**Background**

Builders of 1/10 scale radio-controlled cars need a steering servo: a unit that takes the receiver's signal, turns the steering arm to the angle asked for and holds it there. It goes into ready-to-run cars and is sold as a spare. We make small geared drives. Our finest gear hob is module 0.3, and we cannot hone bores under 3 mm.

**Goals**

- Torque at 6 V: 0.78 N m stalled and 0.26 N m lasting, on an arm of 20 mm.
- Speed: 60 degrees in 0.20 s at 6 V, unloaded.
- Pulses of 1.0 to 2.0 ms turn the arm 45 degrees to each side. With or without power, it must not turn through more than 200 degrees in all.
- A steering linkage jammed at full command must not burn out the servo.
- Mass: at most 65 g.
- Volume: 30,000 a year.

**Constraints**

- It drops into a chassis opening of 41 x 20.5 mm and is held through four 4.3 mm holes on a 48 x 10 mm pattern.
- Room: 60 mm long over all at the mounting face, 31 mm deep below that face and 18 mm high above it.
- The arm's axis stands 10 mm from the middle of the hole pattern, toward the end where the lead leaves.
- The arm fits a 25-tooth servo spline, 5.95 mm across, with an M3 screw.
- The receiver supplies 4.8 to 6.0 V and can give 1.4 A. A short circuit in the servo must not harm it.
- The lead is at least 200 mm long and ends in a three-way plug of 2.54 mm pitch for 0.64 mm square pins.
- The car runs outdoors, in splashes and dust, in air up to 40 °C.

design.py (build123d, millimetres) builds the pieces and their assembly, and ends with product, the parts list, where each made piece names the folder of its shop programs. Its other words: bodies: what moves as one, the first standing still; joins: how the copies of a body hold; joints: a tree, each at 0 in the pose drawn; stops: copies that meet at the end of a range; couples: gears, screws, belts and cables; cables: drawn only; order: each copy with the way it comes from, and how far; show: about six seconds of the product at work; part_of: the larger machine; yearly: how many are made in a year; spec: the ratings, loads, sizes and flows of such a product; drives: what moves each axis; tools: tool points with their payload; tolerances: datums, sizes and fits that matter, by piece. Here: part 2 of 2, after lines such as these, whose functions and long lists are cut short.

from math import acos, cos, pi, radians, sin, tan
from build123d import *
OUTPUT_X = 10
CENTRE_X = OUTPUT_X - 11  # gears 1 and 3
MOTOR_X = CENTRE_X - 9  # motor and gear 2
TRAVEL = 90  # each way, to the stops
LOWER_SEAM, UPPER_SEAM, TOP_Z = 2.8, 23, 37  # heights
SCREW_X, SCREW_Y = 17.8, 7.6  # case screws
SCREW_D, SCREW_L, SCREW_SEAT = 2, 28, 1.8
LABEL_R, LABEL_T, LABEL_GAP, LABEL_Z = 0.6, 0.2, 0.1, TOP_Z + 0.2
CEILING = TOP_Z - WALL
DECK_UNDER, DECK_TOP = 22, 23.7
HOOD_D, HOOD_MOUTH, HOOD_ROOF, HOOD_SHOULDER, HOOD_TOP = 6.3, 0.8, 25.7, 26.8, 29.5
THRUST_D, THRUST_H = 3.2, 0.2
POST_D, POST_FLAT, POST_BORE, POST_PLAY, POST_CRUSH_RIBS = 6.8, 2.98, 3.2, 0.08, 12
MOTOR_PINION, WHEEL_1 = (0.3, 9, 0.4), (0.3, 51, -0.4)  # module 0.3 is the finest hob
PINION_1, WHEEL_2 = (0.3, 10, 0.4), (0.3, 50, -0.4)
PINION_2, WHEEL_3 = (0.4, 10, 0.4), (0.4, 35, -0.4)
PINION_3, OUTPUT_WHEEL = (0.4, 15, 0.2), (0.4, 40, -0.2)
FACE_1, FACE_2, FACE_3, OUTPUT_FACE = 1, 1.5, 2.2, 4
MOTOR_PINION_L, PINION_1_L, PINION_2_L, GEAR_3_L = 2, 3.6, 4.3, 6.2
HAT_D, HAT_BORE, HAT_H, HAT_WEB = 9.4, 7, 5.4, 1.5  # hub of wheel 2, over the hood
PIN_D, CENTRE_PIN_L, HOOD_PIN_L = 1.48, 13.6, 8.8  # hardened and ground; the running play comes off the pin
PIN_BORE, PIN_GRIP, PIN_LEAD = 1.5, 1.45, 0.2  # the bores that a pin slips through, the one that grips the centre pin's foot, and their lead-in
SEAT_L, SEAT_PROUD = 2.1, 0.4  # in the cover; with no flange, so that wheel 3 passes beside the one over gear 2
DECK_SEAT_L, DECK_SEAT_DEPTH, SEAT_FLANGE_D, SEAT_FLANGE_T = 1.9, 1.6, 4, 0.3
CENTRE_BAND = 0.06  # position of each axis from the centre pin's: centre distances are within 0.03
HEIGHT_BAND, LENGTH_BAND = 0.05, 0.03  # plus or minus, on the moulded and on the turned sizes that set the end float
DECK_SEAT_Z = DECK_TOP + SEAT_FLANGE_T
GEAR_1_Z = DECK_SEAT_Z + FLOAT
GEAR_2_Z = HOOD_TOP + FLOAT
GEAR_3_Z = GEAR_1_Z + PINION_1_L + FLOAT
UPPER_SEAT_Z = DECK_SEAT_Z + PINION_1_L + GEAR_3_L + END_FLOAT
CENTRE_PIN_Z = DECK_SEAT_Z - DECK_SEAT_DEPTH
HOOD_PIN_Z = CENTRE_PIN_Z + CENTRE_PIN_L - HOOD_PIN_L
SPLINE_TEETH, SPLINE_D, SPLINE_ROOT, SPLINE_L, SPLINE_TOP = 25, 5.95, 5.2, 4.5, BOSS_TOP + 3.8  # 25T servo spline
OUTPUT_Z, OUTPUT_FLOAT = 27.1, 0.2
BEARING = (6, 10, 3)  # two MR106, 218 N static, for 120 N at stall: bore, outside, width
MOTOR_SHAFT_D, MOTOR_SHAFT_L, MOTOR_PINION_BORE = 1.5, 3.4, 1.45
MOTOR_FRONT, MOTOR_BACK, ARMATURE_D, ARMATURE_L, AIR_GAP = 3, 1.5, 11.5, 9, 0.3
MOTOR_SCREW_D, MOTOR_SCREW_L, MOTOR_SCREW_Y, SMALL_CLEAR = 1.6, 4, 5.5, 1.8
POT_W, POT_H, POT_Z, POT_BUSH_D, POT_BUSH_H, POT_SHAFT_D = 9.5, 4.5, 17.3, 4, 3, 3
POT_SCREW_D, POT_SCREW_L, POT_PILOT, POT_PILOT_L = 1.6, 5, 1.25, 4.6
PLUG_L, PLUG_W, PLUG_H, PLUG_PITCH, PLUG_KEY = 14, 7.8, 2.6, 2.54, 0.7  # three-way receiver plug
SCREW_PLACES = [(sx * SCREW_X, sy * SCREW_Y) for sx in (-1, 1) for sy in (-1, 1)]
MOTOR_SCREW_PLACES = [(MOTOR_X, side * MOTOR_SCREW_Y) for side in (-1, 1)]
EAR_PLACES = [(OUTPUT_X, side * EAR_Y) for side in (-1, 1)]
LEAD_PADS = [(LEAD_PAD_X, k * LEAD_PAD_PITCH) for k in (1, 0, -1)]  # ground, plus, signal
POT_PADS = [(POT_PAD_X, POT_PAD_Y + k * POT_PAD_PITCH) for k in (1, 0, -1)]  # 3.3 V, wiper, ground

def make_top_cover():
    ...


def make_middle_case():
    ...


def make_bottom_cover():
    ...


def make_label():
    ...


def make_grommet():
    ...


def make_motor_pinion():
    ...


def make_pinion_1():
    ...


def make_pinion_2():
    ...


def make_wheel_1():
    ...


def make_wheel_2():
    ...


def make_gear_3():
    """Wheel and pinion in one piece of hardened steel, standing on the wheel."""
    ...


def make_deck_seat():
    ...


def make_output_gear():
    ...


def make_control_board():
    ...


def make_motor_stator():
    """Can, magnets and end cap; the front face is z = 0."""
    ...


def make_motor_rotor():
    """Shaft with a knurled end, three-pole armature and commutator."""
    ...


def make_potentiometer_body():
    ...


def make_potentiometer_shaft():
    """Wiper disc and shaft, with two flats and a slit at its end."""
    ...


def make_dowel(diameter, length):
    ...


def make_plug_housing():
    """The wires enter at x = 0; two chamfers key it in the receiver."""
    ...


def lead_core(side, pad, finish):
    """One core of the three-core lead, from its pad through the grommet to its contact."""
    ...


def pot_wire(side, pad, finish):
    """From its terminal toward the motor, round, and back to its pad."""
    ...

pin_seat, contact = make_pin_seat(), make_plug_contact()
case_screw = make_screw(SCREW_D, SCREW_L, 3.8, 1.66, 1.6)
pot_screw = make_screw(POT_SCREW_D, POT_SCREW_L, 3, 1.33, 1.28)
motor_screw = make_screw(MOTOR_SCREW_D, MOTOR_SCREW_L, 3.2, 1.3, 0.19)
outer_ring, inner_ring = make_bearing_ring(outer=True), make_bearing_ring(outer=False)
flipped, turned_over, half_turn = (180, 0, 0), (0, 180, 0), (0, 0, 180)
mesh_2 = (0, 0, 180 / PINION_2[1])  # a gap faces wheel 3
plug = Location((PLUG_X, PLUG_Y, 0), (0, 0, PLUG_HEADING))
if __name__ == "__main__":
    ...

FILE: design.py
    assembly = Compound(children=[
        Location((0, 0, 0)) * make_middle_case(),  # Middle case-1
        Location((0, 0, 0)) * make_top_cover(),  # Top cover-1
        Location((0, 0, 0)) * make_bottom_cover(),  # Bottom cover-1
        Location((0, 0, LABEL_Z)) * make_label(),  # Label-1
        Location((0, 0, 0)) * make_grommet(),  # Grommet-1
        *[Location((x, y, SCREW_SEAT), flipped) * case_screw for x, y in SCREW_PLACES],  # Case screw
        Location((MOTOR_X, 0, DECK_UNDER)) * make_motor_stator(),  # Motor stator-1
        Location((MOTOR_X, 0, DECK_UNDER)) * make_motor_rotor(),  # Motor rotor-1
        *[Location((x, y, DECK_TOP)) * motor_screw for x, y in MOTOR_SCREW_PLACES],  # Motor screw, thread lock
        Location((MOTOR_X, 0, DECK_UNDER + MOTOR_SHAFT_L - MOTOR_PINION_L), half_turn) * make_motor_pinion(),  # Motor pinion-1
        Location((CENTRE_X, 0, DECK_SEAT_Z), flipped) * make_deck_seat(),  # Deck seat-1
        *[Location((x, 0, UPPER_SEAT_Z)) * pin_seat for x in (CENTRE_X, MOTOR_X)],  # Pin seat
        Location((CENTRE_X, 0, CENTRE_PIN_Z)) * make_dowel(PIN_D, CENTRE_PIN_L),  # Centre pin-1
        Location((MOTOR_X, 0, HOOD_PIN_Z)) * make_dowel(PIN_D, HOOD_PIN_L),  # Hood pin-1
        Location((CENTRE_X, 0, GEAR_1_Z + FACE_1), turned_over) * make_wheel_1(),  # First wheel-1
        Location((CENTRE_X, 0, GEAR_1_Z), half_turn) * make_pinion_1(),  # First pinion-1
        Location((MOTOR_X, 0, GEAR_2_Z + HAT_WEB - HAT_H), mesh_2) * make_wheel_2(),  # Second wheel-1
        Location((MOTOR_X, 0, GEAR_2_Z), mesh_2) * make_pinion_2(),  # Second pinion-1
        Location((CENTRE_X, 0, GEAR_3_Z + GEAR_3_L), turned_over) * make_gear_3(),  # Third gear-1
        Location((OUTPUT_X, 0, OUTPUT_Z), (0, 0, 90)) * make_output_gear(),  # Output gear-1
        Location((OUTPUT_X, 0, CEILING)) * outer_ring,  # Upper bearing outer ring-1
        Location((OUTPUT_X, 0, CEILING)) * inner_ring,  # Upper bearing inner ring-1
        Location((OUTPUT_X, 0, OUTPUT_Z)) * outer_ring,  # Lower bearing outer ring-1
        Location((OUTPUT_X, 0, OUTPUT_Z)) * inner_ring,  # Lower bearing inner ring-1
        Location((OUTPUT_X, 0, POT_Z)) * make_potentiometer_body(),  # Potentiometer body-1
        Location((OUTPUT_X, 0, POT_Z)) * make_potentiometer_shaft(),  # Potentiometer shaft-1
        *[Location((x, y, POT_Z), flipped) * pot_screw for x, y in EAR_PLACES],  # Potentiometer screw
        Location((0, 0, LOWER_SEAM)) * make_control_board(),  # Control board-1
        plug * make_plug_housing(),  # Plug housing-1
        *[plug * Location((0, k * PLUG_PITCH, 0)) * contact for k in (1, 0, -1)],  # Plug contact
    ])

NYLON = {"material": "PA6-GF30", "finish": "#23262b plastic"}
BRASS = {"material": "brass C360", "finish": "brass"}
STEEL = {"material": "case-hardening steel 16MnCr5", "finish": "steel"}
HARD_PIN = {"material": "bearing steel 100Cr6", "finish": "steel"}
MOTOR = "brushed DC motor 17 x 18, knurled shaft, 6 V, 13500 rpm, stall 4.5 mN m at 1.29 A"
POT = "servo potentiometer 5 kohm linear, 220 degrees, 9.5 square with ears, split shaft"
BALL_BEARING = "ball bearing MR106ZZ 6 x 10 x 3"
SEALED_BEARING = "ball bearing MR106-2RS 6 x 10 x 3"  # rubber seals, where the shaft leaves the case
PLUG = "servo plug, 3-way, 2.54 pitch, 3 A, with crimp contacts"
Z = [0, 0, 1]


def hinge(name, body, x, z, **more):
    return {"name": name, "type": "hinge", "on": "case", "moves": body, "at": [x, 0, z], "axis": Z, **more}


def mesh(follows, drive, pinion_gear, wheel_gear, between):
    return {"follows": follows, "drive": drive, "ratio": -wheel_gear[1] / pinion_gear[1], "between": between}


def put(copies, way, travel):
    return {"put": copies, "from": way, "travel": travel}


def numbered(name, count):
    return [f"{name}-{k + 1}" for k in range(count)]


ABOVE, BELOW = [0, 0, 1], [0, 0, -1]

product = {
    "name": "RC car steering servo, standard size, metal gears",
    "yearly": 30000,
    "part_of": "1/10 scale radio-controlled car",
    "pieces": {
        "Top cover": {"folder": "top_cover", **NYLON},
        "Middle case": {"folder": "middle_case", **NYLON},
        "Bottom cover": {"folder": "bottom_cover", **NYLON},
        "Label": {"folder": "label", "material": "PET", "finish": "#0a55d0 plastic"},
        "Grommet": {"folder": "grommet", "material": "rubber NBR", "finish": "black rubber"},
        "Motor pinion": {"folder": "motor_pinion", **BRASS},
        "First wheel": {"folder": "first_wheel", **BRASS},
        "First pinion": {"folder": "first_pinion", **STEEL},
        "Second wheel": {"folder": "second_wheel", **BRASS},
        "Second pinion": {"folder": "second_pinion", **STEEL},
        "Third gear": {"folder": "third_gear", **STEEL},
        "Output gear": {"folder": "output_gear", "material": "stainless steel 420", "finish": "stainless steel"},  # hardened to 46 HRC
        "Pin seat": {"folder": "pin_seat", **BRASS},
        "Deck seat": {"folder": "deck_seat", **BRASS},
        "Control board": {"folder": "control_board", "material": "FR4", "finish": "green plastic"},
        "Case screw": {"bought": f"TAPPING {SCREW_D}x{SCREW_L}"},
        "Potentiometer screw": {"bought": f"TAPPING {POT_SCREW_D}x{POT_SCREW_L}"},
        "Motor screw, thread lock": {"bought": f"ISO7045 M{MOTOR_SCREW_D}x{MOTOR_SCREW_L}"},
        "Centre pin": {"bought": f"precision pin {PIN_D} h6 x {CENTRE_PIN_L}, hardened 60 HRC, ground", **HARD_PIN, "grams": 0.19},
        "Hood pin": {"bought": f"precision pin {PIN_D} h6 x {HOOD_PIN_L}, hardened 60 HRC, ground", **HARD_PIN, "grams": 0.12},
        "Motor stator": {"bought": MOTOR, "material": "steel", "finish": "zinc steel", "grams": 12.5, "threads": [
            {"male": False, "d": MOTOR_SCREW_D, "pitch": 0.35, "from": [0, y, 0], "to": [0, y, -MOTOR_FRONT]} for _, y in MOTOR_SCREW_PLACES]},
        "Motor rotor": {"bought": MOTOR, "material": "steel", "finish": "copper", "grams": 5},
        "Potentiometer body": {"bought": POT, "material": "PBT-GF30", "finish": "black plastic", "grams": 0.9},
        "Potentiometer shaft": {"bought": POT, "material": "acetal (POM)", "finish": "black plastic", "grams": 0.3},
        "Upper bearing outer ring": {"bought": SEALED_BEARING, "material": "steel", "finish": "steel", "grams": 0.5},
        "Upper bearing inner ring": {"bought": SEALED_BEARING, "material": "steel", "finish": "steel", "grams": 0.2},
        "Lower bearing outer ring": {"bought": BALL_BEARING, "material": "steel", "finish": "steel", "grams": 0.5},
        "Lower bearing inner ring": {"bought": BALL_BEARING, "material": "steel", "finish": "steel", "grams": 0.2},
        "Plug housing": {"bought": PLUG, "material": "PBT-GF30", "finish": "black plastic", "grams": 0.25},
        "Plug contact": {"bought": PLUG, "material": "phosphor bronze", "finish": "gold", "grams": 0.08},
    },
    "bodies": {
        "case": ["Middle case-1"],
        "output": ["Output gear-1", "Upper bearing inner ring-1", "Lower bearing outer ring-1", "Potentiometer shaft-1"],
        "gear 3": ["Third gear-1"],
        "gear 2": ["Second wheel-1", "Second pinion-1"],
        "gear 1": ["First wheel-1", "First pinion-1"],
        "rotor": ["Motor rotor-1", "Motor pinion-1"],
    },
    # the hood pin is shut in between hood and cover
    # the potentiometer's tang is keyed in the output gear's slot and slides there, so the bearings take all thrust
    "joins": [
        ["Motor pinion-1", "Motor rotor-1", "press"],
        ["First pinion-1", "First wheel-1", "press"],
        ["Second pinion-1", "Second wheel-1", "press"],
        ["Lower bearing inner ring-1", "Middle case-1", "press"],
        ["Upper bearing outer ring-1", "Top cover-1", "press"],
        ["Deck seat-1", "Middle case-1", "press"],
        ["Pin seat-1", "Top cover-1", "press"],
        ["Pin seat-2", "Top cover-1", "press"],
        ["Centre pin-1", "Deck seat-1", "press"],
        ["Control board-1", "Motor stator-1", "solder"],
        ["Label-1", "Top cover-1", "glue"],  # self-adhesive
    ],
    "joints": [
        hinge("steering", "output", OUTPUT_X, CEILING, range=[-TRAVEL, TRAVEL]),  # stop to stop; pulses of 1 to 2 ms use the middle half
        hinge("third gear", "gear 3", CENTRE_X, GEAR_3_Z),
        hinge("second gear", "gear 2", MOTOR_X, GEAR_2_Z),
        hinge("first gear", "gear 1", CENTRE_X, GEAR_1_Z),
        hinge("motor", "rotor", MOTOR_X, DECK_UNDER),
    ],
    "stops": [{"joint": "steering", "at": end, "between": ["Output gear-1", "Top cover-1"]} for end in (-TRAVEL, TRAVEL)],
    # 51/9 x 50/10 x 35/10 x 40/15 = 264 to 1
    "couples": [
        mesh("third gear", "steering", PINION_3, OUTPUT_WHEEL, ["Third gear-1", "Output gear-1"]),
        mesh("second gear", "third gear", PINION_2, WHEEL_3, ["Second pinion-1", "Third gear-1"]),
        mesh("first gear", "second gear", PINION_1, WHEEL_2, ["First pinion-1", "Second wheel-1"]),
        mesh("motor", "first gear", MOTOR_PINION, WHEEL_1, ["Motor pinion-1", "First wheel-1"]),
    ],
    # the motor's 4.65 ohm and 0.35 ohm of lead, fuse and bridge pass 1.2 A, which gives 4.2 mN m
    # stall 4.2 mN m x 264 x 0.71 = 0.78 N m, a third of it lasting; 13500 rpm / 264 = 307 degrees a second at the motor's free speed, less the drag of the gears
    "drives": [{"joint": "steering", "by": ["Motor stator-1", "Motor rotor-1"], "rated": 0.26, "peak": 0.78, "speed": 300, "brake": False}],
    # the payload is the lasting pull on an arm of 20 mm, which belongs to the car; it is no weight on the shaft
    "tools": [{"on": "Output gear-1", "at": [OUTPUT_X, 0, SPLINE_TOP], "payload_kg": 1.3}],
    # Rails: 4.8 to 6 V, 1.2 A stalled, from the receiver by the red and black cores (26 AWG, plug 3 A) to J1;
    #   3.3 V, 10 mA, from regulator U2 for the controller and the potentiometer.
    # Motor: H-bridge Q1 to Q4 (5 A or more; interlocked by Q5 and Q6, and able to brake), through the motor's own tags, soldered into the board at M1.
    # Reversal: U1 brakes the motor to rest first. Stall: after 1 s without movement, U1 measures the bridge's current and holds it at 0.48 A.
    # Short circuit: electronic fuse U3, next to J1, feeds the whole board; it limits to 1.3 A within 6% and opens by its own heat.
    # Potentiometer: three wires to RV1, the wiper to controller U1's converter.
    # Command: 1 to 2 ms pulses by the white core to U1. No brake or stop button: U1's program turns the bridge off when the pulses cease.
    "cables": [
        *[lead_core(*core) for core in zip((1, 0, -1), LEAD_PADS, ("black plastic", "#b5361c plastic", "white plastic"))],
        *[pot_wire(*wire) for wire in zip((1, 0, -1), POT_PADS, ("red plastic", "white plastic", "black plastic"))],
    ],
    # the lead comes with its plug, is threaded through the grommet and soldered to the board, and the three go in together
    # the potentiometer goes in with its wires on; their loop reaches the board while that is still held beside the case
    # the meshes and pins are greased before the top cover goes on; the grease is no piece
    "order": [
        {"put": ["Middle case-1"]},
        put(["Deck seat-1", "Hood pin-1"], ABOVE, 15),
        {"group": "gear 1", "steps": [{"put": ["First wheel-1"]}, put(["First pinion-1"], ABOVE, 6)]},
        put(["@gear 1"], [0, -1, 0], 22),
        put(["Centre pin-1"], ABOVE, 15),  # pressed through gear 1, down to the floor of its seat
        put(["Lower bearing outer ring-1", "Lower bearing inner ring-1"], ABOVE, 12),  # pressed by its inner ring
        {"group": "motor", "steps": [{"put": ["Motor stator-1", "Motor rotor-1"]}, put(["Motor pinion-1"], ABOVE, 6)]},
        put(["@motor"], BELOW, 28),
        put(numbered("Motor screw, thread lock", 2), ABOVE, 15),
        put(["Potentiometer body-1", "Potentiometer shaft-1"], BELOW, 32),
        put(numbered("Potentiometer screw", 2), BELOW, 22),
        put(["Grommet-1"], BELOW, 10),
        put(["Control board-1"], BELOW, 10),
        put(["Output gear-1"], ABOVE, 12),
        {"group": "gear 2", "steps": [{"put": ["Second wheel-1"]}, put(["Second pinion-1"], ABOVE, 6)]},
        put(["@gear 2"], ABOVE, 20),
        put(["Third gear-1"], ABOVE, 18),
        {"group": "cover", "steps": [
            {"put": ["Top cover-1"]},
            put(numbered("Pin seat", 2), BELOW, 15),
            put(["Upper bearing outer ring-1", "Upper bearing inner ring-1"], BELOW, 18)]},
        put(["@cover"], ABOVE, 22),
        put(["Bottom cover-1"], BELOW, 8),
        put(numbered("Case screw", 4), BELOW, 32),
        put(["Label-1"], ABOVE, 8),
        put(["Plug housing-1", *numbered("Plug contact", 3)], ABOVE, 10),
    ],
    "show": [
        {"move": {"steering": 45}, "seconds": 0.8},
        {"move": {"steering": -45}, "seconds": 1.2},
        {"move": {"steering": TRAVEL}, "seconds": 1.5},
        {"move": {"steering": -TRAVEL}, "seconds": 1.7},
        {"move": {"steering": 0}, "seconds": 1},
    ],
    # each case half has its axes in one block of the mould, which is corrected on first samples until they lie within the band
    "tolerances": {
        "Middle case": {"datums": [[SCREW_X - 1.5, SCREW_Y, UPPER_SEAM], [CENTRE_X, 0, DECK_TOP - 0.8], [MOTOR_X, 0, DECK_UNDER + 0.8]], "features": [
            {"at": [MOTOR_X, 0, DECK_UNDER + 0.8], "position": CENTRE_BAND, "size": "JS11"},
            {"at": [MOTOR_X, 0, HOOD_TOP - 1], "position": CENTRE_BAND, "size": "JS11"},
            {"at": [OUTPUT_X, 0, OUTPUT_Z + 1], "d": BEARING[0] - POST_PLAY, "position": CENTRE_BAND, "size": "js11"},
            *[{"at": at, "place": HEIGHT_BAND} for at in (
                [CENTRE_X, SEAT_FLANGE_D / 2, DECK_TOP], [MOTOR_X, THRUST_D / 2 - 0.3, HOOD_TOP], [OUTPUT_X + POST_D / 2 - 0.2, 0, OUTPUT_Z])]]},
        "Top cover": {"datums": [[SCREW_X - 1.5, SCREW_Y, UPPER_SEAM], [CENTRE_X, 0, UPPER_SEAT_Z + 1], [OUTPUT_X, 0, CEILING + 1.5]], "features": [
            {"at": [MOTOR_X, 0, UPPER_SEAT_Z + 1], "position": CENTRE_BAND}, {"at": [OUTPUT_X, 0, CEILING + 1.5], "position": CENTRE_BAND},
            *[{"at": at, "place": HEIGHT_BAND} for at in (
                [CENTRE_X, 1, UPPER_SEAT_Z + SEAT_L], [MOTOR_X, 1, UPPER_SEAT_Z + SEAT_L], [OUTPUT_X + BEARING[1] / 2 - 0.3, 0, CEILING + BEARING[2]])]]},
        **{name: {"datums": [[0, 1.1, 0]], "features": [{"at": [0, 0, 1], "d": bore, "size": size}, {"at": face, "place": LENGTH_BAND}]} for name, bore, size, face in (
            ("Pin seat", PIN_BORE, "H10", [0, 1.1, SEAT_L]), ("Deck seat", PIN_GRIP, "H9", [0, SEAT_FLANGE_D / 2 - 0.2, SEAT_FLANGE_T]),
            ("First pinion", PIN_BORE, "H10", [0, 1.1, PINION_1_L]), ("Second pinion", PIN_BORE, "H10", [0, 1.1, PINION_2_L]),
            ("Third gear", PIN_BORE, "H10", [0, 1.5, GEAR_3_L]))},
    },
    "spec": {
        "grams": 55,
        "volts": 6,
        "watts": 7.2,  # stalled
        "mates": [["Output gear-1", "M3"]],
        "loads": [
            {"joint": "steering", "newton_metres": 0.78},
            {"on": "Output gear-1", "newtons": 39, "way": [0, 1, 0], "at": [OUTPUT_X, 0, SPLINE_TOP - 1]},
        ],
    },
}
